**Background**

Bridge and building inspectors need to photograph and measure structures where satellite signals fail. They need a large electric multirotor inspection drone carrying a camera and two laser scanners. Crews drive it assembled to site in a van and repair it there.

**Goals**

- Carry 0.8 kg of payload: a forward-looking camera and two scanners, one scanning level and one upright, with rotors and legs outside both scans.
- Hover for 14 minutes, leaving a fifth of the charge.
- Full thrust at least 1.8 times take-off weight, for gusts.
- Keep enough lift to land after losing one motor or one battery.
- Survive a 3 g landing, with the payload at least 200 mm above the ground.
- Let a crew replace a damaged rotor and its support with hand tools, without dismantling the rest.
- Stop all drives by hand or by radio, each independent of the flight software. The hand control sits at least 200 mm below the blades.

**Constraints**

- At most 1,550 mm across the blades, 750 mm high and 8 kg at take-off.
- Scanners: 60 x 60 x 85 mm, 210 g, 270 degree view, 12 V, four M3 holes on a 40 mm square.
- Camera: about 125 x 65 x 66 mm, 295 g, ISO 1222 tripod socket (1/4-20).
- Batteries must suit the crews' 22.2 V chargers.
- Dry weather, outdoors.
- 30 aircraft a year. This is a middle-priced professional tool: cost counts, but after dependability.
- The maker is a small drone and robot firm with printing, machining, sheet-metal and electronics benches, and outside suppliers for composites, mouldings, castings, profiles and finishing.

**Design reasoning**

**What it must lift and survive**

My mass budget is 6.4 kg. Aluminium structure and 6.5 Ah packs bring the estimate to 7.2 kg, still to be weighed. The full 0.8 kg of payload makes it 7.31 kg, so I size for that, or 71.7 N.

- Thrust: 1.8 x 71.7 = 129 N.
- Landing: 3 x 71.7 / 2 = 108 N on each side, 54 N on each of four legs.
- Hover: ideal power over six 381 mm discs is about 474 W. At half that efficiency the rotors need 950 W, or 43 A at 22.2 V.

**Six rotors, and what they hang on**

| Choice | Taken | Weighed against it | Why that loses |
|---|---|---|---|
| Rotors | six 15-inch, motors on a 1,000 mm circle | four 18.4-inch, same disc area | one dead motor takes away roll or pitch control |
| | | eight 15-inch, same spacing | 1,688 mm across; the limit is 1,550 |
| Arm | 22 x 0.8 mm tube | 16 x 0.8 mm tube | 37% of the stiffness, and its bore won't pass the motor plug with a liner |
| Hub | two sheet plates with clamps between | one piece milled from solid | a 224 x 224 x 33 mm block is 4.5 kg of stock |
| Legs | splayed 29 degrees, 856 mm track | upright under the beam ends, about 360 mm track | tips at 42% of the sideways push |

Neighbouring motors stand 500 mm apart, which leaves 119 mm between blade tips. If one motor fails, its opposite idles and the other four give 93.6 N. That carries the weight, but independent yaw control is lost.

**Rotor drives**

Each rotor gives 23.4 N at 6,200 rpm. Ideal power is 216 W; at a figure of merit of 0.65 the shaft needs 333 W, so 333 / 649 rad/s = 0.51 N m. The bought 320 rpm/V motor gives 0.030 N m/A, so it draws 17 A, against a 22 A peak and a 30 A speed controller. The propeller sits on the bell without a reducer. Two 4 x 11 x 4 mm bearings carry the shaft, and a circlip under the lower one takes the thrust.

**Arms that come off in the field**

Two slit clamps, 52 and 104 mm from the centre, hold each arm. At the outer clamp's face the moment is 23.4 x 391 = 9.1 N m, or 34 MPa in the tube. Stiffness sets the size: 9.2 N/mm, counting the tube's give between the clamps, with about 0.27 kg at the tip gives 29 Hz. The flight controller rides on gel mounts at 16 Hz, and the rotors turn at 74 Hz in hover. A 16 mm arm would fall to about 18 Hz, too near the controller.

Carbon tube would save about 170 g over six arms. I accept that weight because aluminium takes the pin hole, the slot and the root clamps' squeeze without bonded inserts.

An open slot under the arm's root slides onto a 3 mm peg, which stops the arm and sets the motor upright. To change an arm, the crew pulls its plug at the hub's rim, slackens two screws through holes in the upper plate and slides it out.

**Landing gear and payload rack**

With no help from the rack, a leg sees 54 x 234 = 12.6 N m at its socket, or 57 MPa. The leg beam sees 54 x 363 = 19.6 N m at its outermost hub screw, or 44 MPa, and about 46 MPa at the slot in its middle.

Two cross beams hang from the ties between the legs. They carry the batteries, camera and lower scanner, and keep the legs from spreading. Together the packs sit left of centre (0.81 kg x 70 mm = 57 kg mm) and the camera right (0.295 x 171 = 50 kg mm), so they nearly balance.

The upper scanner's window starts at 608 mm, above the propeller screws at 555 mm. The lower one lies on its side and scans fore and aft, between the legs and between the front rotors.

**Materials and processes at 30 a year**

Volume is too low to repay moulds or dies, so pieces start as sheet, bar, tube or stock channel.

| Pieces | Material | Process, and what it asks |
|---|---|---|
| Hub, motor and damped plates, deck, trays, camera plate | 6061-T6 sheet, 1.5 to 3 mm | laser; flat, rounded windows; camera plate also countersunk and reamed |
| Clamps, leg sockets, collars, tees | 6061-T6 | milling; bores and slits open to a cutter |
| Arms, legs, skids | 7075-T6 tube, 0.8 mm wall | sawing; only arms need milling |
| Ties | 6061-T6 tube | sawing |
| Leg and cross beams | 6063-T6 channel | sawing, then end milling and drilling |
| Scanner and stop brackets | 5052-H32 sheet | laser and one bend, inside radius one thickness |
| Bushes, caps, posts | 6061-T6 bar | turning |
| Distribution board | FR4, 2 mm, four layers | etching, placing, soldering |
| Controller pads | silicone | laser |
| Battery and camera pads | EPDM | laser |
| Skid sleeves | foam tube | sawing |

Motors, propellers, electronics, batteries, connectors and fasteners are bought.

**Power, stopping and leads**

Two 6.5 Ah packs run in parallel. One alone carries the 43 A hover through its 80 A fuse and plug; full thrust at 104 A is only for the length of a landing. No diode parts the packs, because the drives brake into them, so they must be a matched pair plugged in within 0.2 V. A slip there could set a pack alight without blowing a fuse, so the board needs a two-way electronic switch for each pack. The two must join the packs only within 0.2 V, let the drives be armed only once they have, and open in flight only to part a shorted pack. Their heat and failures have to be worked out.

The board has a power switch and a 30 A fuse for each motor. The button and the receiver's kill output each turn off all six switches directly. An open stop lead would stop the rotors, so its plug latches and the button's two contacts are in parallel.

Phase leads run inside the arms, between silicone liners. Signal leads rise through grommets. Different small-plug series and pin counts keep a lead out of any socket on the board that would harm it.

**Order of assembly**

1. Build the arms with their motors. Fit speed controllers and root clamps to the lower plate.
2. Add the leg beams and both sides of the landing gear.
3. Slide in the arms, close the hub and hang the board below it.
4. Clamp on the rack, then fit flight controller, deck and upper scanner.
5. Fit batteries, then propellers last. Plug the packs in only after that, with the stop button pressed.

Packs slide out to the rear.

**Check against the brief**

- Payload, 0.8 kg: met; camera and scanners weigh 0.715 kg.
- Hover, 14 minutes: 289 Wh x 0.8 / 983 W = 14.1 minutes by calculation, with the full 0.8 kg on board and 33 W for the electronics. Two 6 Ah packs would give 13.3 minutes. That is under 1% to spare on an assumed efficiency, so this hover must be flown, and the packs must grow if it falls short.
- Thrust: 140 / 71.7 = 1.95 by calculation; to be tested.
- One motor lost: lift is enough, control to be tested. One battery lost: met for hover by rating if the pack drops out. If it shorts, the good pack's fuse carries fault and hover current together and may blow first; the shorted pack's switch must act sooner.
- Landing at 3 g: 57 MPa in the legs and 46 MPa in the leg beams, against yields of about 500 and 170 MPa; joints to be tested.
- Payload clearance: met, 230 mm.
- Size: met, 1,381 mm across and 655 mm high.
- Mass, 8 kg: 7.2 kg estimated, 0.8 kg over my own budget, and 7.31 kg with the full 0.8 kg; to be weighed.
- Scanner views: met for rotors and legs. The cross beams shade about 13 degrees at each end of the lower scan. To clear them, that scanner must hang 18 mm lower, still 212 mm up.
- Camera: looks forward on its tripod socket, met. A front motor and its blades enter the picture from about 18 degrees above the lens axis. The right front leg stands about 43 degrees off that axis, so a very wide lens may catch it in the upper right corner. The buyer has yet to say whether such pictures will do; if not, the camera must move forward.
- Arm change: two screws and a plug by layout; threading a new plug through the closed hub is to be tried.
- Stops: position met, with the button about 240 mm below the blades; both stop circuits are to be tested.
- No satellite signal: not shown; holding position by scanners and computer must be worked out and flown.
- Chargers: met, 22.2 V packs.
- Dry weather: met; the open frame isn't for rain.
- 30 a year: no dedicated moulds or dies, but the bench hours for 1,320 milled fittings a year are still to be worked out.
- Cost: not costed.

**Unequal packs**

Safety against unequal packs is missed: the model that follows has nothing to keep them apart. The switches hold up its release.

design.py (build123d, millimetres) builds the pieces and their assembly, and ends with product, the parts list, where each made piece names the folder of its shop programs. Its other words: bodies: what moves as one, the first standing still; joins: how the copies of a body hold; joints: a tree, each at 0 in the pose drawn; cables: drawn only; order: each copy with the way it comes from, and how far; show: about six seconds of the product at work; yearly: how many are made in a year; spec: the ratings, loads, sizes and flows of such a product; drives: what moves each axis; tools: tool points with their payload; balances: it walks, flies, swims or balances. Part 1 of 3:

FILE: design.py
"""Inspection hexacopter with two laser scanners and a camera. X to the right, Y toward the nose, skids on the floor."""

import math

from build123d import *


# Fasteners and fits
M3, M4 = 3, 4
M3_CLEAR, M4_CLEAR = 3.4, 4.5
M3_PITCH, M3_CORE = 0.5, 2.5
M4_PITCH, M4_CORE = 0.7, 3.3
LEAD_IN = 0.5
EDGE_BREAK = 0.3  # round the ends of the channels, where a hand carries the aircraft
SLIT = 1.5
TUBE_WALL = 0.8
GLUE_PLAY = 0.3  # on the diameter of a spigot that is bonded into a tube
TUBE_PLAY = 0.15  # drawn tube is within 0.1; it slides through a slit bore until its bolt is tightened, and leaves room for glue in a plain one
FLANGE_D, FLANGE_T, BEAM_BOLT_L = 9.4, 0.8, 40  # M4 with flanged head and nut, ISO 7380-2 and DIN 6926

# Rotors and arms
MOTOR_R, ARM_Z = 500, 492
ARM_ANGLES = [60, 0, 300, 240, 180, 120]  # rotors 1 to 6, clockwise from the nose
BLADE_ANGLES = [20, 35, 150, 25, 20, 160]
ARM_D, ARM_ROOT, ARM_L = 22, 40, 445
ARM_TIP, ARM_BORE = ARM_ROOT + ARM_L, ARM_D + TUBE_PLAY
PEG_D, PEG_L, PEG_SEAT, PEG_HOLE = 3, 6, 2.97, 3.1  # pegs keep the arms from twisting
DOWEL_L, DOWEL_IN, DOWEL_SEAT, DOWEL_PITCH = 8, 4.5, 5.5, 20  # as thick as the pegs; two locate each root clamp
BUSH_FLANGE, BUSH_SPIGOT, BUSH_BORE = 2, 8, 17.4
LINER_WALL, LINER_TIGHT, ROOT_LINER_L = 1, 0.6, 5  # silicone in both ends of an arm keeps its leads from chafing
MT60_PIN_R, MT60_CORNER, MT60_SOCKET_L, MT60_PLUG_L, MT60_NOSE = 3.6, 3.6, 16, 12, 7  # AMASS MT60; the plug passes through the arm

# Clamps; the height runs from the tube's axis to the back
CLAMP_GAP, CLAMP_CORNER = 0.6, 1.5
CLAMP_W, CLAMP_PITCH = 36, 29
ROOT_CLAMP_H, ROOT_CLAMP_L, ROOT_CLAMP_R = 14.5, 10, (52, 104)
ROOT_PAD, ROOT_CROWN, ROOT_SEAT = 9, (4, 13.5), 10  # the upper plate lies on the pad; jaw and screw head stay clear of it
ROOT_THREAD, ROOT_CORE, KEY_HOLE = 8, 10.5, 4  # a key reaches each clamp screw through the upper plate
SLIT_SIDES = [1, 1, -1] * 2  # of each arm's inner clamp, where nothing stands over its screw; the outer one is slit on the other side
MOTOR_CLAMP_H, MOTOR_CLAMP_L, MOTOR_CLAMP_R, MOTOR_CLAMP_ROWS = 13.5, 19, 473.5, (-5.5, 5.5)
TIE_CLAMP_H, TIE_CLAMP_W, TIE_CLAMP_PITCH, TIE_CLAMP_L = 12, 30, 23, 12

# Motor; its base has the usual four M3 on a 25 mm circle, its bell the 4 mm and 2 x M3 x 12 propeller seat
MOTOR_D, MOTOR_H, MOTOR_PCD = 42.5, 37.5, 25
MOTOR_BASE_D, MOTOR_BASE_T, MOTOR_RIM_H = 41, 6, 10
MOTOR_VENT_R, MOTOR_VENT = 14.5, (11, 5)
LEAD_GUARD_WALL, LEAD_GUARD_LIP = 0.6, 1
STATOR_D, STATOR_H, STATOR_BORE, STATOR_SLOTS, MAGNETS = 35, 20, 15, 12, 14
TOOTH_W, BELL_WALL = 3.2, 1.8  # the stator's teeth and the bell's steel ring carry the magnets' flux
COIL_D, COIL_BORE, COIL_END = 31, 20, 2.5
SHAFT_D, BEARING_D, BEARING_W, BEARING_Z = 4, 11, 4, (2, 26)
CLIP_GROOVE, CLIP_D, CLIP_T = 3.2, 7, 0.6  # DIN 6799
SEAT_D, PROP_PITCH_HOLES = 18, 12
MOTOR_PLATE_T, MOTOR_PLATE_W, MOTOR_PLATE_TAIL, MOTOR_PLATE_EYE = 3, 42, 37, 9
MOTOR_PLATE_VENT = (14.5, 6.4)
MOTOR_Z = MOTOR_CLAMP_H + MOTOR_PLATE_T  # above the arm's axis

# Propeller, 15 x 5.5 inch; stations are radius, chord, thickness and blade angle
PROP_HUB_D, PROP_HUB_T = 22, 4
BLADE = [(9, 11, 3, 0), (24, 19, 3.2, 7), (45, 33, 3.2, 21), (65, 40, 3, 19), (90, 38, 2.6, 14),
         (120, 32, 2.1, 10.5), (150, 25, 1.7, 8.5), (176, 17, 1.3, 7), (190.5, 8, 0.9, 6.5)]
CAP_D, CAP_T = 20, 3

# Hub; a bay is the room between two arms
PLATE_T = 2
HUB_APOTHEM, HUB_CORNER = 112, 8
HUB_BOTTOM, HUB_TOP = ARM_Z - ROOT_CLAMP_H - PLATE_T, ARM_Z + ROOT_CLAMP_H + PLATE_T
BAY_ANGLES = [a + 30 for a in ARM_ANGLES]
HUB_WINDOW_R, HUB_WINDOW = 78, (36, 38)
LEAD_HOLE_R, LEAD_HOLE, LEAD_GROMMET_BORE, LEAD_GROMMET_D, LEAD_GROMMET_LIP = 60, 18, 14, 22, 2  # the bare hole passes an XT60 plug
BAY_WINDOW_R, BAY_WINDOW = 88, (32, 34)
GROMMET_HOLE, GROMMET_BORE, GROMMET_D, GROMMET_LIP = 25, 19, 31, 2
EDGE_GUARD, EDGE_GUARD_WALL, EDGE_GUARD_X = (12, 6), 1, -22  # where the top scanner's supply lead goes round the rim
ESC_R, ESC, PAD_T = 92, (40, 22, 8), 1
ESC_TIE_R, TIE_SLOT, STRAP_TIE = 90, (6, 2.4), (3.6, 1.2)
SMALL_TIE, SMALL_TIE_LOCK = (2.5, 1), (4.6, 4.6, 3.6)

# Distribution board; it hangs with its parts and sockets downward, where a hand reaches them
BOARD_APOTHEM, BOARD_T, BOARD_EYE, BOARD_PITCH, BOARD_HOLE, BOARD_POST = 65, 2, 18, 45, 3.2, 20
BOARD_TOP = HUB_BOTTOM - BOARD_POST
XT60, XT60_PINS, XT60_HOLE = (15.5, 11, 8.2), 7.2, 2.7  # AMASS XT60
XT60_SETBACK, XT60_NOSE, XT60_PLUG_L = 9, 7, 16  # the setback runs from the pins to the shoulder
JST_PITCH, JST_PIN, JST_NOSE, JST_MATED = 2.5, 0.75, 5, 10  # JST XH and XA; mated, both stand equally high
JST_SERIES = {"XH": (4.9, 5.8, 7, Axis.X), "XA": (5, 6.4, 7.6, Axis.Y)}  # length beyond the outer pins, depth, height, side of the key
JST_KINDS = {"XH": ("XH", 4, 0.95), "XH3": ("XH", 3, 0.95), "XH2": ("XH", 2, 1),
             "XA4": ("XA", 4, 0.95), "XA3": ("XA", 3, 0.95), "XA2": ("XA", 2, 0.95)}  # series, ways, hole in the board
PIGTAIL_D, PIGTAIL_PITCH, PIGTAIL_HOLE = 5, 14, 4.4  # 10 AWG, soldered through the board
PIGTAIL_TIE_X, PIGTAIL_DROP = 58, 8  # ties through the rear leg beam's inner flange keep a pull off the solder
OUTLET_ANGLES = [0, 30, 330, 180, 210, 150]  # of each bay's outlet; none faces a leg beam
XT60_SPOTS = [Rot(0, 0, -a) * Pos(BOARD_APOTHEM - XT60_SETBACK, 0) * Rot(0, 0, -90) for a in OUTLET_ANGLES]
PIGTAIL_SPOTS = [Pos(-19.5, 55) * Rot(0, 0, 205), Pos(19.5, 55) * Rot(0, 0, -25)]
# Each pin-out has a socket of its own kind: supplies on XH, the stop, kill and alarm leads on the latching XA
JST_SOCKETS = {"controller": ("XH", 26, 0, 90), "computer": ("XH2", 39, -42, 45), "top scanner": ("XH3", 0, 59, 180), "lower scanner": ("XH3", -39, -42, -45),
               "buzzer": ("XA3", 39, 42, 135), "back-up": ("XH", -26, 0, -90), "stop": ("XA4", 0, -20, 0), "kill": ("XA2", 0, 16, 180)}
JST_SPOTS = {name: Pos(x, y) * Rot(0, 0, a) for name, (kind, x, y, a) in JST_SOCKETS.items()}

# Avionics above the hub
POST_FLATS, POST_CHAMFER, POST_THREAD = 6, 0.6, 10
DECK_POST_L, DAMPER_POST_L, GPS_POST_L = 60, 24, 12
DECK, DECK_CORNER, DECK_EYE, DECK_Z = (124, 80), 8, 30, HUB_TOP + DECK_POST_L
DECK_POST_PITCH, DECK_SLOT, DECK_SLOT_X = (66, 60), (46, 16), 48  # a key goes down through the slots to two clamp screws
DAMPER_D, DAMPER_H, STUD_L = 8, 10, 6  # the controller rides at 16 Hz, under the arms' 30 Hz and the rotors' 74 Hz in hover
DAMPER_PITCH = (82, 29)
DAMPED_PLATE, DAMPED_Z = (92, 40), HUB_TOP + DAMPER_POST_L + DAMPER_H
CONTROLLER, CONTROLLER_PITCH = (50, 40, 16), 30.5
COMPUTER, COMPUTER_Y, COMPUTER_PITCH, COMPUTER_PORT_Z = (64, 40, 18), 92, 48, 12
GPS_R, GPS_ANGLE, GPS_D, GPS_H = 98, 210, 28, 9
PLUG_WALL, PLUG_TIGHT = 0.8, 0.04
PLUG, PLUG_IN, PLUG_OUT = (7, 4), 4, 4
SCANNER_W, SCANNER_BASE, SCANNER_WINDOW, SCANNER_CAP, SCANNER_PITCH = 60, 38, 30, 17, 40
SCANNER_WINDOW_D, SCANNER_CAP_D, GLAND_X, GLAND_Z, GLAND_L = 50, 55, 8, 17, 8
RADIO, RADIO_X = (48, 12, 21), -112  # telemetry radio inside the rear leg beam
WHIP_X, WHIP_DROP, WHIP_D, WHIP_L, WHIP_LEAN = -130, 14, 9, 92, 43
SMA_D, SMA_PITCH, SMA_HOLE, SMA_L = 6.35, 0.706, 6.5, 8  # SMA jack, 1/4-36; the antenna's nut draws it to the beam
RECEIVER, RECEIVER_AT, AERIAL_L, AERIAL_LEAN = (34, 16, 5), (153, -85), 28, 50
BUZZER, BUZZER_S = (18, 20, 22), 450

# Landing gear; S runs up the leg from the skid's axis
TRACK, LEG_Y, SPLAY = 856, 90, 29
LEG_D, LEG_L = 20, 494
SKID_L, SLEEVE_D, SLEEVE_BORE, SLEEVE_L, SLEEVE_FROM = 460, 30, 18, 105, 110  # the foam's bore stretches over the skid
SKID_Z = SLEEVE_D / 2
SKID_CAP_L, SKID_CAP_SPIGOT, SKID_CAP_BORE, SKID_CAP_HOLLOW = 12, 10, 15, 14
FITTING_D, FITTING_FLATS = 26, 24  # over tees, collars and sockets, and over a collar's flats
BRANCH_FLOOR, BRANCH_MOUTH = 16, 42  # from the axis of the tube that runs through
SLIT_FROM = LEG_D / 2 - 1
TEE_RING, TEE_SLIT_END, TEE_SAW_D = 16, 23, 50  # the slit runs out on the saw's radius
LEG_TOP_S, COLLAR_S = BRANCH_FLOOR + LEG_L, 345
COLLAR_L, COLLAR_BRANCH_D, COLLAR_NECK, FITTING_FILLET = 30, 22, 20, 7
TIE_D, TIE_L = 16, 2 * (LEG_Y - BRANCH_FLOOR)
LEG_BORE, TIE_BORE = LEG_D + TUBE_PLAY, TIE_D + TUBE_PLAY
BEAM_L, BEAM_W, BEAM_H, BEAM_WALL, BEAM_SLOT = 388, 30, 25, 1.5, (32, 8)
SOCKET_T, SOCKET_DEPTH, SOCKET_BARREL, SOCKET_FILLET = 26.8, 28, 25, 5.5
SOCKET_LUG, SOCKET_PINCH = (23, 12, 14), 18  # the lug's reach from the leg's axis, height and width; tees and collars have the same
SOCKET_TAIL_X, SOCKET_TONGUE, SOCKET_EYE, SOCKET_EYES_X = 141, 14, 9, (157.5, 168.5)  # the tongue inside the beam
SOCKET_BOLTS_X, SOCKET_BOLT_DROP = (147, 179), 8.5  # below the beam's back
SIN, COS = math.sin(math.radians(SPLAY)), math.cos(math.radians(SPLAY))
LEG_TOP_X, LEG_TOP_Z = TRACK / 2 - LEG_TOP_S * SIN, SKID_Z + LEG_TOP_S * COS
TIE_X, TIE_Z = TRACK / 2 - COLLAR_S * SIN, SKID_Z + COLLAR_S * COS

# Payload rack
RAIL_L, RAIL_W, RAIL_WALL, RAIL_Y = 566, 15, 1.2, 40
RACK_Z = TIE_Z - TIE_CLAMP_H
BATTERY, BATTERY_X, BATTERY_LEAD_Z = (45, 186, 45.5), (-132, 62), 10  # as big as 14 minutes of hover need with the full payload
TRAY, TRAY_T, TRAY_PITCH, TRAY_WINDOW = (66, 190), 1.5, 57, (30, 40)
STRAP_W, STRAP_T, STRAP_Y, STRAP_SLOT = 20, 1.5, 62, (3, 24)
INLINE_D, INLINE_L = 12, 48  # AMASS AS150, one barrel a pole
COUPLING_D, COUPLING_L, COUPLING_Z = 10, 40, 335  # in the lower scanner's supply lead
CAMERA, CAMERA_X, CAMERA_Y, TRIPOD_X = (124, 36, 64), 171, -24, -11
LENS_D, LENS_L, SCREEN, SCREEN_AT = 58, 26, (72, 42), (-15, 24)
TRIPOD_D, TRIPOD_HOLE, TRIPOD_PITCH, TRIPOD_IN = 6.35, 6.6, 1.27, 4.5  # ISO 1222 tripod socket, 1/4-20
TRIPOD_HEAD, TRIPOD_KEY, CAMERA_PIN_PITCH, CAMERA_PIN_PLAY = (11, 4), 4, 56, 0.1  # two dowels before the camera keep it from turning
CAMERA_PLATE, CAMERA_PLATE_T, CAMERA_PITCH, CAMERA_PAD = (72, 95), 3, 58, (46, 34)
CAMERA_PLATE_X, COUNTERSINK_D = CAMERA_X + TRIPOD_X, 6.8
BRACKET_X, BRACKET_FLANGE, BRACKET_TONGUE, BRACKET_DROP = -83, (30, 95), 56, 36
BRACKET_T, BRACKET_PITCH, BRACKET_CORNER = 3, 18, 4
SCANNER_X, SCANNER_DROP = -60, 45  # the lower scanner's base, and its axis below the rack
STOP_X, STOP_FLANGE, STOP_TONGUE, STOP_FACE, STOP_DROP = -232, (14, 95), 26, 30, 25  # the stop button sits in the rack's left end, 250 below the blades
BUTTON_D, BUTTON_PITCH, BUTTON_HOLE, BUTTON_DROP, BUTTON_DEPTH = 12, 0.75, 12.2, 13, 24
BUTTON_THREAD, BUTTON_BEZEL, BUTTON_STROKE, BUTTON_HEAD, BUTTON_NUT = 10, 2, 4, 20, (14, 2)
STOP_LEAD_D, LEAD_TIES_X = 2.5, (-190, -52)  # the button's lead runs along the front cross beam

UP = (Align.CENTER, Align.CENTER, Align.MIN)
DOWN = (Align.CENTER, Align.CENTER, Align.MAX)
X, Y, Z = Vector(1, 0, 0), Vector(0, 1, 0), Vector(0, 0, 1)


def turned(point, angle):
    """A point of the plan, turned about the upright axis."""
    v = Vector(*point).rotate(Axis.Z, angle)
    return v.X, v.Y


def square(pitch_x, pitch_y=None):
    return [(i * pitch_x / 2, j * (pitch_y or pitch_x) / 2) for i in (-1, 1) for j in (-1, 1)]


def facing(point, way):
    """A place whose z points along way and whose x lies level."""
    return Location(Plane(point, x_dir=Z.cross(way) if abs(way.Z) < 0.999 else X, z_dir=way))


def in_socket(x, z):
    """A point of the right leg's plane, in the socket's own coordinates."""
    return turned((x - LEG_TOP_X, z - LEG_TOP_Z), -SPLAY)


def clamp_spots(*asides):
    """Points of the plan that lie so far from each root clamp's middle, toward its slit."""
    return [turned((r, side * aside), a) for r, a, side in CLAMP_STATIONS for aside in asides]


CLAMP_STATIONS = [(r, a, way * side) for r, way in zip(ROOT_CLAMP_R, (1, -1)) for a, side in zip(ARM_ANGLES, SLIT_SIDES)]
HUB_BOLTS, HUB_DOWELS = clamp_spots(-CLAMP_PITCH / 2, CLAMP_PITCH / 2), clamp_spots(-DOWEL_PITCH / 2, DOWEL_PITCH / 2)
LID_BOLTS, CLAMP_BOLTS = clamp_spots(-CLAMP_PITCH / 2), clamp_spots(CLAMP_PITCH / 2)
BEAM_BOLTS, BEAM_DOWELS = ([(x, y) for side in (-1, 1) for x, y in spots if abs(y - side * LEG_Y) < BEAM_W / 2] for spots in (HUB_BOLTS, HUB_DOWELS))
DAMPER_SPOTS, DECK_SPOTS = square(*DAMPER_PITCH), square(*DECK_POST_PITCH)
GPS_SPOT = turned((GPS_R, 0), GPS_ANGLE)
COMPUTER_SPOTS = [(side * COMPUTER_PITCH / 2, COMPUTER_Y) for side in (-1, 1)]
MOTOR_BOLTS = [turned((MOTOR_PCD / 2, 0), a) for a in (45, 135, 225, 315)]
MOUNT_BOLTS = [(MOTOR_CLAMP_R - MOTOR_R + row, side * CLAMP_PITCH / 2) for row in MOTOR_CLAMP_ROWS for side in (-1, 1)]
PROP_BOLTS = [(0, side * PROP_PITCH_HOLES / 2) for side in (-1, 1)]
SOCKET_BOLTS = [in_socket(x, HUB_BOTTOM - SOCKET_BOLT_DROP) for x in SOCKET_BOLTS_X]
SOCKET_EYES = [in_socket(x, HUB_BOTTOM - SOCKET_BOLT_DROP) for x in SOCKET_EYES_X]
PINCH_BOLT = (SOCKET_PINCH, SOCKET_LUG[1] / 2 - SOCKET_DEPTH)
COLLAR_BOLT, TEE_BOLT = ((SOCKET_PINCH, -SOCKET_LUG[2] / 2, z) for z in (0, BRANCH_MOUTH - SOCKET_LUG[1] / 2))  # under their heads
TIE_BOLTS_X = [side * TIE_X + k * TIE_CLAMP_PITCH / 2 for side in (1, -1) for k in (-1, 1)]
TRAY_BOLTS_X = [x + k * TRAY_PITCH / 2 for x in BATTERY_X for k in (-1, 1)]
CAMERA_BOLTS_X = [CAMERA_PLATE_X + k * CAMERA_PITCH / 2 for k in (-1, 1)]
BRACKET_BOLTS_X = [BRACKET_X + k * BRACKET_PITCH / 2 for k in (-1, 1)]
RAIL_HOLES_X = sorted([*TIE_BOLTS_X, *TRAY_BOLTS_X, *CAMERA_BOLTS_X, *BRACKET_BOLTS_X, STOP_X])
BRACKET_BOLTS, STOP_BOLTS = square(BRACKET_PITCH, 2 * RAIL_Y), [(0, -RAIL_Y), (0, RAIL_Y)]
BRACKET_FACE = SCANNER_X - BRACKET_X
BRACKET_HOLES = [(side * SCANNER_PITCH / 2, SCANNER_DROP - SCANNER_PITCH / 2, M3_CLEAR) for side in (-1, 1)]  # aside, drop, diameter
STOP_HOLES = [(0, BUTTON_DROP, BUTTON_HOLE)]
CAMERA_PINS = [(side * CAMERA_PIN_PITCH / 2, CAMERA_Y + (CAMERA[1] + PEG_D) / 2 + CAMERA_PIN_PLAY) for side in (-1, 1)]
TRIPOD_L = CAMERA_PLATE_T + PAD_T + TRIPOD_IN
TIE_SLOTS = [(ESC_TIE_R, side * (ESC[1] + TIE_SLOT[1]) / 2) for side in (-1, 1)]
PIGTAIL_LEGS = [(side * PIGTAIL_PITCH / 2, 0) for side in (-1, 1)]  # plus, minus
XT60_LEGS = [(side * XT60_PINS / 2, 0) for side in (-1, 1)]
JST_LEGS = {kind: [((k - (ways - 1) / 2) * JST_PITCH, 0) for k in range(ways)] for kind, (series, ways, hole) in JST_KINDS.items()}
JST_PLACES = {kind: [JST_SPOTS[name] for name, socket in JST_SOCKETS.items() if socket[0] == kind] for kind in JST_KINDS}

# Signal sockets, each in its unit's coordinates
CONTROLLER_PORTS = {name: facing(way * (reach / 2) + Z.cross(way) * aside + Z * (CONTROLLER[2] / 2), way) for way, reach, row in (
    (X, CONTROLLER[0], {"esc 330": -11, "power": 0, "esc 30": 11}),
    (Y, CONTROLLER[1], {"computer": -14, "esc 90": 0, "back-up": 14}),
    (-X, CONTROLLER[0], {"esc 150": -11, "gps": 0, "esc 210": 11}),
    (-Y, CONTROLLER[1], {"telemetry": -14, "esc 270": 0, "receiver": 14})) for name, aside in row.items()}
COMPUTER_PORTS = {name: facing((x, -COMPUTER[1] / 2, COMPUTER_PORT_Z), -Y) for name, x in
                  {"lower scanner": -22, "camera": 0, "controller": 11, "top scanner": 22}.items()}
COMPUTER_INLET = facing((-11, -COMPUTER[1] / 2, COMPUTER_PORT_Z), -Y)  # JST XH, two ways, like the board's end of its lead
MT60_MOUTH = facing((ESC[0] / 2, 0, ESC[2] + MT60_PIN_R / 2 + MT60_CORNER), X)
RADIO_PORT = facing((RADIO[0] / 2, 0, -RADIO[2] / 2), X)
LENS_AT = facing((TRIPOD_X, CAMERA[1] / 2, CAMERA[2] / 2), Y)
CAMERA_PORT = facing((-CAMERA[0] / 2, 0, 52), -X)


# Arms

def clamp_outline(bore, height, width):
    with BuildSketch() as outline:
        with Locations((0, CLAMP_GAP / 2)):
            Rectangle(width, height - CLAMP_GAP / 2, align=(Align.CENTER, Align.MIN))
        fillet(outline.vertices().group_by(Axis.Y)[-1], CLAMP_CORNER)
        Circle(bore / 2, mode=Mode.SUBTRACT)
        chamfer(outline.vertices().filter_by(lambda v: abs(v.X) < bore / 2 + 1), LEAD_IN)
    return outline.sketch


def clamp_half(bore, height, width, length, pitch, rows, peg):
    """Half of a split clamp: the tube runs along z, the back faces +y."""
    with BuildPart() as half:
        extrude(clamp_outline(bore, height, width), length / 2, both=True)
        with Locations(Plane.XZ.offset(-height)):
            with Locations(*[(side * pitch / 2, row) for row in rows for side in (-1, 1)]):
                Cylinder(M3_CLEAR / 2, height, align=UP, mode=Mode.SUBTRACT)
            if peg:
                Cylinder(PEG_SEAT / 2, height, align=UP, mode=Mode.SUBTRACT)
    return half.part


def root_clamp_outline():
    half, shoulder = CLAMP_W / 2, (ROOT_SEAT, ROOT_SEAT)
    with BuildSketch() as outline:
        Polygon((-half, -ROOT_CLAMP_H), (half, -ROOT_CLAMP_H), (half, ROOT_SEAT), shoulder, ROOT_CROWN,
                (ROOT_PAD - half, ROOT_CLAMP_H), (-half, ROOT_CLAMP_H), align=None)
        fillet(outline.vertices().sort_by_distance(Vector(shoulder))[0], SOCKET_FILLET)
        chamfer(outline.vertices().filter_by(lambda v: abs(v.X) > half - 1), LEAD_IN)
    return outline.sketch


def make_root_clamp():
    """A slit collar that is fast to both hub plates: the arm runs along z, +y is up, and the slit lies toward +x."""
    foot, pad, seat = facing((0, -ROOT_CLAMP_H, 0), -Y), facing((-CLAMP_PITCH / 2, ROOT_CLAMP_H, 0), Y), facing((CLAMP_PITCH / 2, ROOT_SEAT, 0), Y)
    with BuildPart() as clamp:
        extrude(root_clamp_outline(), ROOT_CLAMP_L / 2, both=True)
        with Locations(facing((0, 0, ROOT_CLAMP_L / 2), Z), facing((0, 0, -ROOT_CLAMP_L / 2), -Z)):
            CounterSinkHole(ARM_BORE / 2, ARM_BORE / 2 + LEAD_IN, ROOT_CLAMP_L / 2, 90)
        Box(CLAMP_W, SLIT, ROOT_CLAMP_L, align=(Align.MIN, Align.CENTER, Align.CENTER), mode=Mode.SUBTRACT)
        with Locations(pad, foot * Pos(-CLAMP_PITCH / 2, 0)):
            Cylinder(M3 / 2, ROOT_THREAD, align=DOWN, mode=Mode.SUBTRACT)
            Cylinder(M3_CORE / 2, ROOT_CORE, align=DOWN, mode=Mode.SUBTRACT)
        with Locations(seat):
            Cylinder(M3_CLEAR / 2, ROOT_SEAT, align=DOWN, mode=Mode.SUBTRACT)
        with Locations(foot):
            Cylinder(PEG_SEAT / 2, ROOT_CLAMP_H, align=DOWN, mode=Mode.SUBTRACT)
            with Locations((CLAMP_PITCH / 2, 0)):  # takes the clamp screw from above and a hub screw from below
                Cylinder(M3 / 2, ROOT_CLAMP_H, align=DOWN, mode=Mode.SUBTRACT)
            with GridLocations(DOWEL_PITCH, 0, 2, 1):
                Cylinder(PEG_SEAT / 2, DOWEL_SEAT, align=DOWN, mode=Mode.SUBTRACT)
    return clamp.part


def make_motor_clamp():
    return clamp_half(ARM_D, MOTOR_CLAMP_H, CLAMP_W, MOTOR_CLAMP_L, CLAMP_PITCH, MOTOR_CLAMP_ROWS, peg=True)


def make_tie_clamp():
    return clamp_half(TIE_D, TIE_CLAMP_H, TIE_CLAMP_W, TIE_CLAMP_L, TIE_CLAMP_PITCH, [0], peg=False)


def tube(d, start, end):
    """A tube along z."""
    with BuildPart() as length:
        with BuildSketch(Plane.XY.offset(start)):
            Circle(d / 2)
            Circle(d / 2 - TUBE_WALL, mode=Mode.SUBTRACT)
        extrude(amount=end - start)
    return length.part


def make_arm():
    """Its +x side is up. The open slot under its root slides onto the inner clamp's peg, which stops the arm and sets the motor upright."""
    with BuildPart() as arm:
        add(tube(ARM_D, ARM_ROOT, ARM_TIP))
        with Locations(facing((0, 0, MOTOR_CLAMP_R), X)):
            Hole(PEG_HOLE / 2)
        with BuildSketch(Plane.YZ):
            SlotCenterPoint((0, ARM_ROOT), (0, ROOT_CLAMP_R[0]), PEG_HOLE)
        extrude(amount=-ARM_D, mode=Mode.SUBTRACT)
    return arm.part


def make_arm_bush():
    """Backs the tube's end under the motor clamp."""
    with BuildPart() as bush:
        Cylinder(ARM_D / 2, BUSH_FLANGE, align=UP)
        Cylinder(ARM_D / 2 - TUBE_WALL - GLUE_PLAY / 2, BUSH_SPIGOT, align=DOWN)
        Hole(BUSH_BORE / 2)
        levels = bush.edges().filter_by(GeomType.CIRCLE).group_by(Axis.Z)
        chamfer(levels[0] + levels[-1], LEAD_IN)
    return bush.part


def liner(bore, length):
    with BuildPart() as ring:
        Cylinder((bore + LINER_TIGHT) / 2, length, align=UP)
        Hole(bore / 2 - LINER_WALL)
    return ring.part


def make_tip_liner():
    return liner(BUSH_BORE, BUSH_SPIGOT + BUSH_FLANGE)


def make_root_liner():
    """Slit where the peg passes."""
    with BuildPart() as ring:
        add(liner(ARM_D - 2 * TUBE_WALL, ROOT_LINER_L))
        Box(ARM_D, PEG_HOLE, ROOT_LINER_L, align=(Align.MAX, Align.CENTER, Align.MIN), mode=Mode.SUBTRACT)
    return ring.part


def mt60_section(wall=0):
    with BuildSketch() as section:
        RegularPolygon(MT60_PIN_R, 3, rotation=90)
        offset(amount=MT60_CORNER - wall)
    return section.sketch


def make_phase_connector():
    """The plug on a motor's leads; its nose goes into the socket below z = 0. Its key is left out."""
    with BuildPart() as body:
        extrude(mt60_section(), MT60_PLUG_L)
        extrude(mt60_section(PLUG_WALL - PLUG_TIGHT / 2), -MT60_NOSE)
    return body.part


def make_phase_socket():
    """Lies on its speed controller, with its mouth at the hub's rim."""
    with BuildPart() as socket:
        extrude(MT60_MOUTH * mt60_section(), -MT60_SOCKET_L)
        extrude(MT60_MOUTH * mt60_section(PLUG_WALL), -MT60_NOSE, mode=Mode.SUBTRACT)
    return socket.part


def make_motor_plate():
    with BuildPart() as plate:
        with BuildSketch() as outline:
            Circle(MOTOR_PLATE_W / 2)
            Rectangle(MOTOR_PLATE_TAIL, MOTOR_PLATE_W, align=(Align.MAX, Align.CENTER))
            fillet(outline.vertices().group_by(Axis.X)[0], 4)
            Circle(MOTOR_PLATE_EYE / 2, mode=Mode.SUBTRACT)
            with PolarLocations(MOTOR_VENT_R, 4):  # air for the windings
                SlotOverall(*MOTOR_PLATE_VENT, rotation=90, mode=Mode.SUBTRACT)
            with Locations((MOTOR_VENT_R, 0)):  # the outer vent is open, so that the leads are laid in with their plug on
                Rectangle(MOTOR_PLATE_W, MOTOR_PLATE_VENT[0], align=(Align.MIN, Align.CENTER), mode=Mode.SUBTRACT)
            fillet(outline.vertices().group_by(Axis.X)[-1], 1)
            with Locations(*MOTOR_BOLTS, *MOUNT_BOLTS):
                Circle(M3_CLEAR / 2, mode=Mode.SUBTRACT)
        extrude(amount=MOTOR_PLATE_T)
    return plate.part


# Motor and propeller

def make_motor_base():
    with BuildPart() as base:
        Cylinder(MOTOR_BASE_D / 2, MOTOR_RIM_H, align=UP)
        chamfer(base.edges().group_by(Axis.Z)[0], 1.5)
        with Locations((0, 0, MOTOR_BASE_T)):
            Cylinder(MOTOR_BASE_D / 2 - 1.5, MOTOR_RIM_H, align=UP, mode=Mode.SUBTRACT)
        for angle in range(0, 360, 45):  # cooling windows round the rim
            with BuildSketch(Plane.YZ.rotated((0, 0, angle)).offset(MOTOR_BASE_D / 2)):
                with Locations((0, MOTOR_BASE_T + 0.5)):
                    RectangleRounded(10, 4.6, 1.5)
            extrude(amount=-3, mode=Mode.SUBTRACT)
        Cylinder(STATOR_BORE / 2, BEARING_Z[1] + BEARING_W, align=UP)
        with BuildSketch():
            with PolarLocations(MOTOR_VENT_R, 4):
                SlotOverall(*MOTOR_VENT, rotation=90)
            with Locations(*MOTOR_BOLTS):
                Circle(M3 / 2)
        extrude(amount=MOTOR_BASE_T, mode=Mode.SUBTRACT)
        Hole(BEARING_D / 2 - 1)
        Cylinder(BEARING_D / 2, BEARING_Z[0] + BEARING_W, align=UP, mode=Mode.SUBTRACT)
        with Locations((0, 0, BEARING_Z[1])):
            Cylinder(BEARING_D / 2, BEARING_W, align=UP, mode=Mode.SUBTRACT)
    return base.part


def make_motor_stator():
    with BuildPart() as stator:
        with BuildSketch(Plane.XY.offset(MOTOR_RIM_H)):
            Circle(STATOR_D / 2)
            Circle(COIL_D / 2, mode=Mode.SUBTRACT)
            with PolarLocations(COIL_D / 2, STATOR_SLOTS, 180 / STATOR_SLOTS):
                Rectangle(6, 2, mode=Mode.SUBTRACT)
            with PolarLocations((COIL_D + COIL_BORE) / 4, STATOR_SLOTS):
                Rectangle(7, TOOTH_W)
            Circle(COIL_BORE / 2)
            Circle(STATOR_BORE / 2, mode=Mode.SUBTRACT)
        extrude(amount=STATOR_H)
    return stator.part


def make_motor_windings():
    with BuildPart() as coils:
        with BuildSketch(Plane.XY.offset(MOTOR_RIM_H - COIL_END)):
            Circle(COIL_D / 2 - 0.1)
            Circle(COIL_BORE / 2 + 0.1, mode=Mode.SUBTRACT)
            with PolarLocations(COIL_D / 2, STATOR_SLOTS, 180 / STATOR_SLOTS):
                Rectangle(8, 0.8, mode=Mode.SUBTRACT)
        extrude(amount=STATOR_H + 2 * COIL_END)
        with Locations((0, 0, MOTOR_RIM_H)):
            with PolarLocations((COIL_D + COIL_BORE) / 4, STATOR_SLOTS):
                Box(7, TOOTH_W + 0.2, STATOR_H, align=UP, mode=Mode.SUBTRACT)
    return coils.part


def make_lead_guard():
    """A silicone sleeve that takes the three leads out through the motor's base and its plate."""
    with BuildPart() as guard:
        with BuildSketch(Plane.XY.offset(MOTOR_BASE_T)):
            with Locations((MOTOR_VENT_R, 0)):
                SlotOverall(*MOTOR_VENT, rotation=90)
                SlotOverall(*(size - 2 * LEAD_GUARD_WALL for size in MOTOR_VENT), rotation=90, mode=Mode.SUBTRACT)
        extrude(amount=-(MOTOR_BASE_T + MOTOR_PLATE_T + LEAD_GUARD_LIP))
    return guard.part


def make_motor_bearing():
    with BuildPart() as bearing:
        Cylinder(BEARING_D / 2, BEARING_W, align=UP)
        with BuildSketch(Plane.XY, Plane.XY.offset(BEARING_W)):  # the shields lie below the rings
            Circle(BEARING_D / 2 - 0.8)
            Circle(SHAFT_D / 2 + 0.8, mode=Mode.SUBTRACT)
        extrude(amount=0.3, both=True, mode=Mode.SUBTRACT)
        Hole(SHAFT_D / 2 + 0.02)
    return bearing.part


def make_motor_bell():
    skirt, roof, hub = MOTOR_RIM_H + 0.5, MOTOR_H - 4.5, BEARING_Z[1] + BEARING_W
    with BuildPart() as bell:
        with Locations((0, 0, skirt)):
            Cylinder(MOTOR_D / 2, MOTOR_H - 2 - skirt, align=UP)
            chamfer(bell.edges().group_by(Axis.Z)[-1], 1.5)
            Cylinder(MOTOR_D / 2 - BELL_WALL, roof - skirt, align=UP, mode=Mode.SUBTRACT)
            with PolarLocations(STATOR_D / 2 + 0.3, MAGNETS):
                Box(2.4, 6.4, STATOR_H, align=(Align.MIN, Align.CENTER, Align.MIN))
        with BuildSketch(Plane.XY.offset(roof)):
            with PolarLocations(MOTOR_VENT_R, 6):
                RectangleRounded(7.5, 9.5, 2.5)
        extrude(amount=MOTOR_H, mode=Mode.SUBTRACT)
        with Locations((0, 0, MOTOR_H)):
            Cylinder(SEAT_D / 2, MOTOR_H - hub - 0.5, align=DOWN)
            Cylinder(SHAFT_D / 2 + 0.8, MOTOR_H - hub - 0.05, align=DOWN)
        with Locations(*PROP_BOLTS):
            Hole(M3 / 2)
        Hole(SHAFT_D / 2)
    return bell.part


def make_motor_shaft():
    with BuildPart() as shaft:
        with Locations((0, 0, 0.3)):
            Cylinder(SHAFT_D / 2, MOTOR_H + PROP_HUB_T + CAP_T - 0.8, align=UP)
        chamfer(shaft.edges().filter_by(GeomType.CIRCLE), 0.3)
        with BuildSketch(Plane.XY.offset(BEARING_Z[0] - 0.05)):
            Circle(SHAFT_D)
            Circle(CLIP_GROOVE / 2, mode=Mode.SUBTRACT)
        extrude(amount=-CLIP_T, mode=Mode.SUBTRACT)
    return shaft.part


def make_motor_circlip():
    with BuildPart() as clip:
        with BuildSketch(Plane.XY.offset(BEARING_Z[0] - 0.05)):
            Circle(CLIP_D / 2)
            Circle(CLIP_GROOVE / 2, mode=Mode.SUBTRACT)
            Rectangle(CLIP_D, 2.7, align=(Align.MIN, Align.CENTER), mode=Mode.SUBTRACT)
        extrude(amount=-CLIP_T)
    return clip.part


def aerofoil(radius, chord, thick, angle):
    """A cambered blade section at that radius; its leading edge points to +y."""
    plane = Plane((radius, 0, PROP_HUB_T / 2), x_dir=Y.rotate(Axis.X, angle), z_dir=X)
    camber = 0.04 * chord * min(angle / 7, 1)
    shape = [(0.03, 0.3), (0.12, 0.44), (0.3, 0.5), (0.55, 0.42), (0.8, 0.25), (1, 0.1)]
    back, face = ([((0.4 - s) * chord, 4 * camber * s * (1 - s) - camber / 2 + side * half * thick) for s, half in shape] for side in (1, -1))
    with BuildSketch(plane) as section:
        with BuildLine():
            Spline(*back[::-1], (0.4 * chord, -camber / 2), *face)
            Line(face[-1], back[-1])
        make_face()
    return section.sketch


def make_propeller_ccw():
    with BuildPart() as propeller:
        blade = loft([aerofoil(*station) for station in BLADE])
        add(blade, rotation=(0, 0, 180))
        Cylinder(PROP_HUB_D / 2, PROP_HUB_T, align=UP)
        Hole(SHAFT_D / 2 + 0.025)
        with Locations(*PROP_BOLTS):
            Hole(M3 / 2 + 0.05)
    return propeller.part


def make_propeller_cw():
    with BuildPart() as propeller:
        add(make_propeller_ccw())
        mirror(about=Plane.XZ, mode=Mode.REPLACE)
    return propeller.part


CAP_PILOT = SHAFT_D + 0.2


def make_propeller_cap():
    with BuildPart() as cap:
        Cylinder(CAP_D / 2, CAP_T, align=UP)
        chamfer(cap.edges().group_by(Axis.Z)[-1], LEAD_IN)
        Hole(CAP_PILOT / 2)
        with Locations(*PROP_BOLTS):
            Hole(M3_CLEAR / 2)
    return cap.part


# Hub

def hub_plate(bolts, holes, hole_d, bay_windows, tie_slots):
    with BuildPart() as plate:
        with BuildSketch() as outline:
            RegularPolygon(HUB_APOTHEM, 12, major_radius=False, rotation=15)
            fillet(outline.vertices(), HUB_CORNER)
            Circle(GROMMET_HOLE / 2, mode=Mode.SUBTRACT)
            with PolarLocations(HUB_WINDOW_R, 6):
                RectangleRounded(*HUB_WINDOW, 8, mode=Mode.SUBTRACT)
            with PolarLocations(LEAD_HOLE_R, 6, 30):
                Circle(LEAD_HOLE / 2, mode=Mode.SUBTRACT)
            with Locations(*bolts):
                Circle(M3_CLEAR / 2, mode=Mode.SUBTRACT)
            with Locations(*holes):
                Circle(hole_d / 2, mode=Mode.SUBTRACT)
            for angle in bay_windows:  # air for the speed controllers
                with Locations(Rot(0, 0, angle) * Pos(BAY_WINDOW_R, 0)):
                    RectangleRounded(*BAY_WINDOW, 8, mode=Mode.SUBTRACT)
            for angle in tie_slots:
                with Locations(*[Rot(0, 0, angle) * Pos(*spot) for spot in TIE_SLOTS]):
                    SlotOverall(*TIE_SLOT, mode=Mode.SUBTRACT)
        extrude(amount=PLATE_T)
    return plate.part


def make_lower_hub_plate():
    return hub_plate([*HUB_BOLTS, *square(BOARD_PITCH)], HUB_DOWELS, PEG_HOLE, [], BAY_ANGLES)


def make_upper_hub_plate():
    bolts = [*LID_BOLTS, *DECK_SPOTS, *DAMPER_SPOTS, *COMPUTER_SPOTS, GPS_SPOT]
    return hub_plate(bolts, CLAMP_BOLTS, KEY_HOLE, [a for a in BAY_ANGLES if a not in (90, GPS_ANGLE)], [])


def grommet(hole, bore, outside, lip):
    with BuildPart() as ring:
        with Locations((0, 0, -lip), (0, 0, PLATE_T)):
            Cylinder(outside / 2, lip, align=UP)
        fillet(ring.edges().filter_by(GeomType.CIRCLE), 0.4 * lip)
        Cylinder(hole / 2, PLATE_T, align=UP)
        Hole(bore / 2)
    return ring.part


def make_grommet():
    return grommet(GROMMET_HOLE, GROMMET_BORE, GROMMET_D, GROMMET_LIP)


def make_lead_grommet():
    return grommet(LEAD_HOLE, LEAD_GROMMET_BORE, LEAD_GROMMET_D, LEAD_GROMMET_LIP)


def make_edge_guard():
    """U-section trim; the plate's edge runs along x, and the plate lies toward +y on z = 0."""
    with BuildPart() as guard:
        with Locations((0, EDGE_GUARD[1] / 2 - EDGE_GUARD_WALL, PLATE_T / 2)):
            Box(*EDGE_GUARD, PLATE_T + 2 * EDGE_GUARD_WALL)
        fillet(guard.edges().filter_by(Axis.X).group_by(Axis.Y)[0], EDGE_GUARD_WALL)
        Box(*EDGE_GUARD, PLATE_T, align=(Align.CENTER, Align.MIN, Align.MIN), mode=Mode.SUBTRACT)
    return guard.part


def pad(size, eye=0):
    with BuildPart() as sheet:
        with BuildSketch():
            RectangleRounded(*size, 3)
            if eye:
                Circle(eye / 2, mode=Mode.SUBTRACT)
        extrude(amount=PAD_T)
    return sheet.part


def make_controller_pad():
    return pad((ESC[0] - 2, ESC[1] - 2))


def make_speed_controller():
    """A sleeved board: supply and signal leads at -x, the motor's socket on top at +x."""
    with BuildPart() as sleeve:
        Box(*ESC, align=UP)
        fillet(sleeve.edges().filter_by(Axis.X), 2)
        chamfer(sleeve.faces().filter_by(Axis.X).edges(), 0.8)
    return sleeve.part


def band(width, height, thick, breadth, corner, head):
    """A strap drawn tight round a width and a height above z = 0, with its lock on top; its axis runs along y."""
    with BuildPart() as loop:
        with BuildSketch(Plane.XZ) as outside:
            with Locations((0, height / 2)):
                RectangleRounded(width + 2 * thick, height + 2 * thick, thick)
            with BuildSketch(mode=Mode.SUBTRACT) as inside:
                Rectangle(width, height, align=(Align.CENTER, Align.MIN))
                fillet(inside.vertices().group_by(Axis.Y)[-1], corner)
        extrude(amount=breadth / 2, both=True)
        with Locations((0, 0, height)):
            Box(*head, align=UP)
    return loop.part


def make_controller_tie():
    return band(ESC[1], PLATE_T + PAD_T + ESC[2], STRAP_TIE[1], STRAP_TIE[0], 2, (6.4, 6.2, 4.6))


def small_tie(corners, lock):
    """A cable tie drawn tight round corners in y and z, with its lock at that place."""
    with BuildPart() as tie:
        with BuildSketch(Plane.YZ):
            Polygon(*corners, align=None)
            offset(amount=SMALL_TIE[1])
            Polygon(*corners, align=None, mode=Mode.SUBTRACT)
        extrude(amount=SMALL_TIE[0] / 2, both=True)
        with Locations(lock):
            Box(*SMALL_TIE_LOCK, align=UP)
    return tie.part


# Distribution board and its plugs

def make_distribution_board():
    with BuildPart() as board:
        with BuildSketch():
            RegularPolygon(BOARD_APOTHEM, 12, major_radius=False, rotation=15)
            Circle(BOARD_EYE / 2, mode=Mode.SUBTRACT)
            with Locations(*square(BOARD_PITCH)):
                Circle(BOARD_HOLE / 2, mode=Mode.SUBTRACT)
            small = [(JST_PLACES[kind], JST_LEGS[kind], hole) for kind, (series, ways, hole) in JST_KINDS.items()]
            for spots, legs, hole in ((PIGTAIL_SPOTS, PIGTAIL_LEGS, PIGTAIL_HOLE), (XT60_SPOTS, XT60_LEGS, XT60_HOLE), *small):
                with Locations(*[spot * Pos(*leg) for spot in spots for leg in legs]):
                    Circle(hole / 2, mode=Mode.SUBTRACT)
        extrude(amount=BOARD_T)
    return board.part


def keyed(width, depth, key=Axis.X):
    """The section of a plug that goes in one way only: the two corners that lie lowest along key are cut off."""
    with BuildSketch() as section:
        Rectangle(width, depth)
        chamfer(section.vertices().group_by(key)[0], depth / 4)
    return section.sketch


def plug(width, depth, grip, nose, key=Axis.X):
    """Its nose goes into the socket below z = 0."""
    with BuildPart() as body:
        extrude(keyed(width, depth, key), grip)
        extrude(keyed(width - 2 * PLUG_WALL + PLUG_TIGHT, depth - 2 * PLUG_WALL + PLUG_TIGHT, key), -nose)
    return body.part


def jst_housing(kind):
    """Width, depth, height and key of a small socket."""
    series, ways, hole = JST_KINDS[kind]
    ends, depth, height, key = JST_SERIES[series]
    return (ways - 1) * JST_PITCH + ends, depth, height, key


def make_jst_socket(kind):
    width, depth, height, key = jst_housing(kind)
    with BuildPart() as socket:
        extrude(keyed(width, depth, key), height)
        extrude(Pos(0, 0, height) * keyed(width - 2 * PLUG_WALL, depth - 2 * PLUG_WALL, key), -JST_NOSE, mode=Mode.SUBTRACT)
        with Locations(*JST_LEGS[kind]):
            Cylinder(JST_PIN / 2, BOARD_T + 1, align=DOWN)
    return socket.part


def make_jst_plug(kind):
    width, depth, height, key = jst_housing(kind)
    return plug(width, depth, JST_MATED - height, JST_NOSE, key)


XT60_SHOULDER = Location(Plane((0, XT60_SETBACK, XT60[2] / 2), x_dir=X, z_dir=Y))


def make_xt60_socket():
    """Its nose stands out over the board's rim. Its two soldered fixing tabs, and their slots in the board, are left out."""
    with BuildPart() as socket:
        add(XT60_SHOULDER * Rot(180, 0, 0) * plug(XT60[0], XT60[2], XT60[1], XT60_NOSE))
        with Locations(*XT60_LEGS):
            Cylinder(XT60_HOLE / 2 - 0.1, BOARD_T + 1, align=DOWN)
    return socket.part


def make_xt60_plug():
    """Its shroud goes over the socket's nose."""
    with BuildPart() as body:
        extrude(keyed(XT60[0], XT60[2]), XT60_PLUG_L)
        extrude(keyed(XT60[0] - 2 * PLUG_WALL, XT60[2] - 2 * PLUG_WALL), XT60_NOSE, mode=Mode.SUBTRACT)
    return body.part


def make_board_post():
    with BuildPart() as post:
        with BuildSketch():
            RegularPolygon(5.5 / 2, 6, major_radius=False)
        extrude(amount=BOARD_POST)
        with Locations((0, 0, 0), (0, 0, BOARD_POST)):
            Cylinder(M3 / 2, 16, mode=Mode.SUBTRACT)
    return post.part


# Avionics

def post(length):
    """Hexagon, for a spanner; tapped M3 right through if it is short, else from both ends."""
    with BuildPart() as pillar:
        Cylinder(POST_FLATS / 2 + LEAD_IN, length, align=UP)
        chamfer(pillar.edges().filter_by(GeomType.CIRCLE), POST_CHAMFER)
        with BuildSketch():
            RegularPolygon(POST_FLATS / 2, 6, major_radius=False)
        extrude(amount=length, mode=Mode.INTERSECT)
        if length < 2 * POST_THREAD:
            Hole(M3 / 2)
        else:
            with Locations((0, 0, 0), (0, 0, length)):
                Cylinder(M3 / 2, 2 * POST_THREAD, mode=Mode.SUBTRACT)
                Cylinder(M3_CORE / 2, 2 * POST_THREAD + 5, mode=Mode.SUBTRACT)
    return pillar.part


def make_deck_post():
    return post(DECK_POST_L)


def make_damper_post():
    return post(DAMPER_POST_L)


def make_antenna_post():
    return post(GPS_POST_L)


def make_damper():
    with BuildPart() as damper:
        Cylinder(DAMPER_D / 2, DAMPER_H, align=UP)
        with Locations((0, 0, DAMPER_H / 2)):
            Torus(DAMPER_D / 2 + 3, 3.8, mode=Mode.SUBTRACT)
        Cylinder(M3 / 2, STUD_L, align=DOWN)
        with Locations((0, 0, DAMPER_H)):
            Cylinder(M3 / 2, 4.5, align=DOWN, mode=Mode.SUBTRACT)
    return damper.part


def make_damped_plate():
    with BuildPart() as plate:
        with BuildSketch():
            RectangleRounded(*DAMPED_PLATE, 5)
            Circle(12, mode=Mode.SUBTRACT)
            with GridLocations(58, 0, 2, 1):
                RectangleRounded(16, 20, 5, mode=Mode.SUBTRACT)
            with Locations(*DAMPER_SPOTS, *square(CONTROLLER_PITCH)):
                Circle(M3_CLEAR / 2, mode=Mode.SUBTRACT)
        extrude(amount=PLATE_T)
    return plate.part


def make_deck():
    with BuildPart() as deck:
        with BuildSketch():
            RectangleRounded(*DECK, DECK_CORNER)
            Circle(DECK_EYE / 2, mode=Mode.SUBTRACT)
            with GridLocations(2 * DECK_SLOT_X, 0, 2, 1):
                SlotOverall(*DECK_SLOT, rotation=90, mode=Mode.SUBTRACT)
            with Locations(*DECK_SPOTS, *square(SCANNER_PITCH)):
                Circle(M3_CLEAR / 2, mode=Mode.SUBTRACT)
        extrude(amount=PLATE_T)
    return deck.part


def make_signal_plug():
    return plug(PLUG[0] + 2 * PLUG_WALL, PLUG[1] + 2 * PLUG_WALL, PLUG_OUT, PLUG_IN)


def case(size, corner, ports, screws):
    """The case of an electronic unit, with its keyed sockets and the tapped holes in its floor."""
    with BuildPart() as unit:
        Box(*size, align=UP)
        fillet(unit.edges().filter_by(Axis.Z), corner)
        chamfer(unit.edges().group_by(Axis.Z)[-1], 1)
        for port in ports:
            extrude(port * keyed(*PLUG), -PLUG_IN, mode=Mode.SUBTRACT)
        with Locations(*screws):
            Cylinder(M3 / 2, 5, align=UP, mode=Mode.SUBTRACT)
    return unit.part


def make_flight_controller():
    return case(CONTROLLER, 3, CONTROLLER_PORTS.values(), square(CONTROLLER_PITCH))


def make_computer():
    width, depth, height, key = jst_housing("XH2")
    with BuildPart() as computer:
        add(case(COMPUTER, 3, COMPUTER_PORTS.values(), [(x, 0) for x, y in COMPUTER_SPOTS]))
        extrude(COMPUTER_INLET * keyed(width - 2 * PLUG_WALL, depth - 2 * PLUG_WALL, key), -JST_NOSE, mode=Mode.SUBTRACT)
        with Locations((0, 0, COMPUTER[2])):  # cooling ribs
            with GridLocations(5, 0, 11, 1):
                Box(2.5, COMPUTER[1] - 10, 2, align=DOWN, mode=Mode.SUBTRACT)
    return computer.part


def make_satellite_antenna():
    with BuildPart() as puck:
        Cylinder(GPS_D / 2, GPS_H, align=UP)
        fillet(puck.edges().group_by(Axis.Z)[-1], 4)
        Cylinder(M3 / 2, STUD_L, align=DOWN)
    return puck.part


def make_arming_button():
    """Pressed, it latches and stops all drives; twisted, it comes out and lets them be armed. The panel's face is z = 0."""
    with BuildPart() as button:
        Cylinder(BUTTON_D / 2 + 1.5, BUTTON_BEZEL, align=UP)
        Cylinder(BUTTON_D / 2, BUTTON_THREAD, align=DOWN)
        Cylinder(BUTTON_D / 2 - 0.75, BUTTON_DEPTH - 4, align=DOWN)
        with GridLocations(4, 4, 2, 2):  # solder tags
            Box(2, 0.6, BUTTON_DEPTH, align=DOWN)
    return button.part


def make_button_head():
    with BuildPart() as head:
        with Locations((0, 0, BUTTON_BEZEL + BUTTON_STROKE)):
            Cylinder(BUTTON_D / 2 - 1.5, BUTTON_STROKE, align=DOWN)
            Cylinder(BUTTON_HEAD / 2, 6, align=UP)
        fillet(head.edges().group_by(Axis.Z)[-1], 4)
    return head.part


def make_button_nut():
    with BuildPart() as nut:
        with BuildSketch():
            RegularPolygon(BUTTON_NUT[0] / 2, 6, major_radius=False)
            Circle(BUTTON_D / 2, mode=Mode.SUBTRACT)
        extrude(amount=BUTTON_NUT[1])
    return nut.part


def make_scanner_base():
    """The blind side, with the pillar and the two cable glands, faces -y."""
    with BuildPart() as base:
        Box(SCANNER_W, SCANNER_W, SCANNER_BASE, align=UP)
        fillet(base.edges().filter_by(Axis.Z), 7)
        chamfer(base.edges().group_by(Axis.Z)[-1], 2.5)
        with Locations((0, 0, SCANNER_BASE / 2 + 3)):  # seam of the housing
            Box(SCANNER_W + 2, SCANNER_W + 2, 0.6, mode=Mode.SUBTRACT)
            Box(SCANNER_W - 6, SCANNER_W - 6, 0.6)
        with Locations(*[facing((x, -SCANNER_W / 2, GLAND_Z), -Y) for x in (-GLAND_X, GLAND_X)]):
            Cone(3.8, 3, GLAND_L, align=UP)
        with Locations(*square(SCANNER_PITCH)):
            Cylinder(M3 / 2, 6, align=UP, mode=Mode.SUBTRACT)
    return base.part

def make_scanner_window():
    with BuildPart() as window:
        with Locations((0, 0, SCANNER_BASE)):
            Cone(SCANNER_WINDOW_D / 2, SCANNER_WINDOW_D / 2 + 1, SCANNER_WINDOW, align=UP)
            with Locations((0, -SCANNER_WINDOW_D / 2)):
                Box(14, 10, SCANNER_WINDOW, align=UP, mode=Mode.SUBTRACT)
    return window.part


def make_scanner_cap():
    with BuildPart() as cap:
        with Locations((0, 0, SCANNER_BASE + SCANNER_WINDOW)):
            Cylinder(SCANNER_CAP_D / 2, SCANNER_CAP, align=UP)
            fillet(cap.edges().group_by(Axis.Z)[-1], 5)
            with Locations((0, 2 - SCANNER_WINDOW_D / 2)):
                Box(14, 6, SCANNER_WINDOW, align=DOWN)
    return cap.part


def make_telemetry_radio():
    with BuildPart() as radio:
        Box(*RADIO, align=DOWN)
        chamfer(radio.edges().filter_by(Axis.X), 1)
        extrude(RADIO_PORT * keyed(*PLUG), -PLUG_IN, mode=Mode.SUBTRACT)
        with Locations(facing((WHIP_X - RADIO_X, -RADIO[1] / 2, BEAM_WALL - WHIP_DROP), -Y)):
            Cylinder(SMA_D / 2, SMA_L, align=UP)
    return radio.part


def make_whip_antenna():
    """Screws on along -z; the whip folds to -y at its knuckle."""
    with BuildPart() as whip:
        Cylinder(WHIP_D / 2 + 0.5, 13, align=UP)
        fillet(whip.edges().group_by(Axis.Z)[-1], 2)
        with Locations(facing((0, 0, 7.5), -Y)):
            Cone(WHIP_D / 2, WHIP_D / 2 - 1.2, WHIP_L, align=UP)
        fillet(whip.edges().group_by(Axis.Y)[0], 2.5)
        Cylinder(SMA_D / 2, SMA_L - 1, align=UP, mode=Mode.SUBTRACT)
    return whip.part


def make_receiver():
    with BuildPart() as receiver:
        with Locations(Location((3 - RECEIVER[0] / 2, 0, RECEIVER[2] / 2), (0, -AERIAL_LEAN, 0))):
            Cylinder(2, AERIAL_L, align=UP)
        Box(*RECEIVER, align=UP)
    return receiver.part


def make_receiver_tie():
    """Goes round the rear leg beam, whose back is z = 0, and over the receiver."""
    half, middle, top = BEAM_W / 2, RECEIVER_AT[1] + LEG_Y, RECEIVER[2]
    corners = [(-half, -BEAM_H), (half, -BEAM_H), (half, 0), (middle + RECEIVER[1] / 2, top), (middle - RECEIVER[1] / 2, top), (-half, 0)]
    return small_tie(corners, (0, middle, top))


def make_pigtail_tie():
    """Holds a pack's two pigtails to a flange whose face is y = 0."""
    half = PIGTAIL_D / 2
    corners = [(-BEAM_WALL, -half), (2 * PIGTAIL_D, -half), (2 * PIGTAIL_D, half), (-BEAM_WALL, half)]
    return small_tie(corners, (0, PIGTAIL_D, -half - SMALL_TIE_LOCK[2]))


def make_buzzer():
    """Sits on the inner side of a leg, whose axis is z."""
    with BuildPart() as buzzer:
        with Locations((2 - (LEG_D + BUZZER[0]) / 2, 0)):
            Box(*BUZZER)
        fillet(buzzer.edges().filter_by(lambda e: e.center().X < -LEG_D), 4)
        Hole(LEG_D / 2)
        with Locations(facing((2 - LEG_D / 2 - BUZZER[0] / 2, 0, -BUZZER[2] / 2), -Z)):
            Cylinder(1.5, 2, align=DOWN, mode=Mode.SUBTRACT)
    return buzzer.part


def make_buzzer_tie():
    reach = LEG_D / 2 + BUZZER[0] - 2
    with BuildPart() as tie:
        for grow, mode in ((STRAP_TIE[1], Mode.ADD), (0, Mode.SUBTRACT)):
            with BuildSketch() as outline:
                Circle(LEG_D / 2 + grow)
                Rectangle(reach + grow, LEG_D + 2 * grow, align=(Align.MAX, Align.CENTER))
                fillet(outline.vertices().group_by(Axis.X)[0], 4 + grow)
            extrude(amount=STRAP_TIE[0] / 2, both=True, mode=mode)
        with Locations((-4, LEG_D / 2)):
            Box(6.4, 4.6, 6.2, align=(Align.CENTER, Align.MIN, Align.CENTER))
    return tie.part


# Landing gear

def channel(length, width, height, wall):
    """A channel along x with its back on z = 0, open downward."""
    with BuildPart() as bar:
        with BuildSketch(Plane.YZ):
            Rectangle(width, height, align=(Align.CENTER, Align.MAX))
            with Locations((0, -wall)):
                Rectangle(width - 2 * wall, height, align=(Align.CENTER, Align.MAX), mode=Mode.SUBTRACT)
        extrude(amount=length / 2, both=True)
        chamfer(bar.faces().filter_by(Axis.X).edges(), EDGE_BREAK)
    return bar.part


BEAM_HOLES, BEAM_DOWEL_HOLES = ([(x, y + LEG_Y) for x, y in spots if y < 0] for spots in (BEAM_BOLTS, BEAM_DOWELS))
BEAM_CROSS_X = [side * x for side in (-1, 1) for x in SOCKET_BOLTS_X]
BEAM_TIE_HOLES = [(x, z - PIGTAIL_DROP) for x, z in square(2 * PIGTAIL_TIE_X, PIGTAIL_D + SMALL_TIE[1])]


def make_leg_beam():
    with BuildPart() as beam:
        add(channel(BEAM_L, BEAM_W, BEAM_H, BEAM_WALL))
        with BuildSketch():
            SlotOverall(*BEAM_SLOT)  # room for a speed controller's tie
            with Locations(*BEAM_HOLES):
                Circle(M3_CLEAR / 2)
            with Locations(*BEAM_DOWEL_HOLES):
                Circle(PEG_HOLE / 2)
        extrude(amount=-BEAM_WALL, mode=Mode.SUBTRACT)
        with Locations(*[facing((x, -BEAM_W / 2, -SOCKET_BOLT_DROP), -Y) for x in BEAM_CROSS_X]):
            Hole(M4_CLEAR / 2)
        with Locations(facing((WHIP_X, -BEAM_W / 2, -WHIP_DROP), -Y)):
            Hole(SMA_HOLE / 2, BEAM_WALL)
        with Locations(*[facing((x, BEAM_W / 2, z), Y) for x, z in BEAM_TIE_HOLES]):
            Hole(M3_CLEAR / 2, BEAM_WALL)
    return beam.part


def socket_outline():
    """The socket from the side: the leg runs up y and ends at the origin; the tongue lies against the beam's back."""
    half, back = FITTING_D / 2, HUB_BOTTOM - BEAM_WALL
    on_side = lambda x, z: (x, (z - LEG_TOP_Z - x * SIN) / COS)
    corners = [(-half, -SOCKET_DEPTH), (SOCKET_LUG[0], -SOCKET_DEPTH), (SOCKET_LUG[0], SOCKET_LUG[1] - SOCKET_DEPTH),
               (half, SOCKET_LUG[1] - SOCKET_DEPTH), on_side(half, back), in_socket(SOCKET_TAIL_X, back),
               in_socket(SOCKET_TAIL_X, back - SOCKET_TONGUE), on_side(-half, back - SOCKET_TONGUE)]
    with BuildSketch() as outline:
        Polygon(*corners, align=None)
        for k, radius in ((3, SOCKET_FILLET), (7, FITTING_FILLET), (1, 3), (2, 3), (4, 2), (5, 1), (6, 5)):
            fillet(outline.vertices().sort_by_distance(Vector(corners[k]))[0], radius)
    return outline.sketch


def socket_barrel():
    """The barrel and its lug, seen along the leg."""
    with BuildSketch() as outline:
        Circle(FITTING_D / 2)
        Rectangle(SOCKET_LUG[0] + 1, SOCKET_LUG[2], align=(Align.MIN, Align.CENTER))
        fillet(outline.vertices().filter_by(lambda v: 0 < v.X < FITTING_D / 2), SOCKET_FILLET)
    return outline.sketch


def make_leg_socket():
    mouth = Plane.XZ.offset(SOCKET_DEPTH)
    with BuildPart() as socket:
        extrude(socket_outline(), SOCKET_T / 2, both=True)
        with BuildSketch(mouth):
            Rectangle(3 * FITTING_D, 2 * FITTING_D)
            add(socket_barrel(), mode=Mode.SUBTRACT)
        extrude(amount=-SOCKET_BARREL, mode=Mode.SUBTRACT)
        with Locations(mouth):
            CounterSinkHole(LEG_BORE / 2, LEG_BORE / 2 + LEAD_IN, SOCKET_DEPTH, 90)
        with BuildSketch():
            with Locations(*SOCKET_BOLTS, PINCH_BOLT):
                Circle(M4_CLEAR / 2)
            with Locations(*SOCKET_EYES):  # lightening
                Circle(SOCKET_EYE / 2)
        extrude(amount=SOCKET_T, both=True, mode=Mode.SUBTRACT)
        with Locations((SLIT_FROM, 0)):
            Box(FITTING_D, 3 * SOCKET_DEPTH, SLIT, align=(Align.MIN, Align.CENTER, Align.CENTER), mode=Mode.SUBTRACT)
    return socket.part
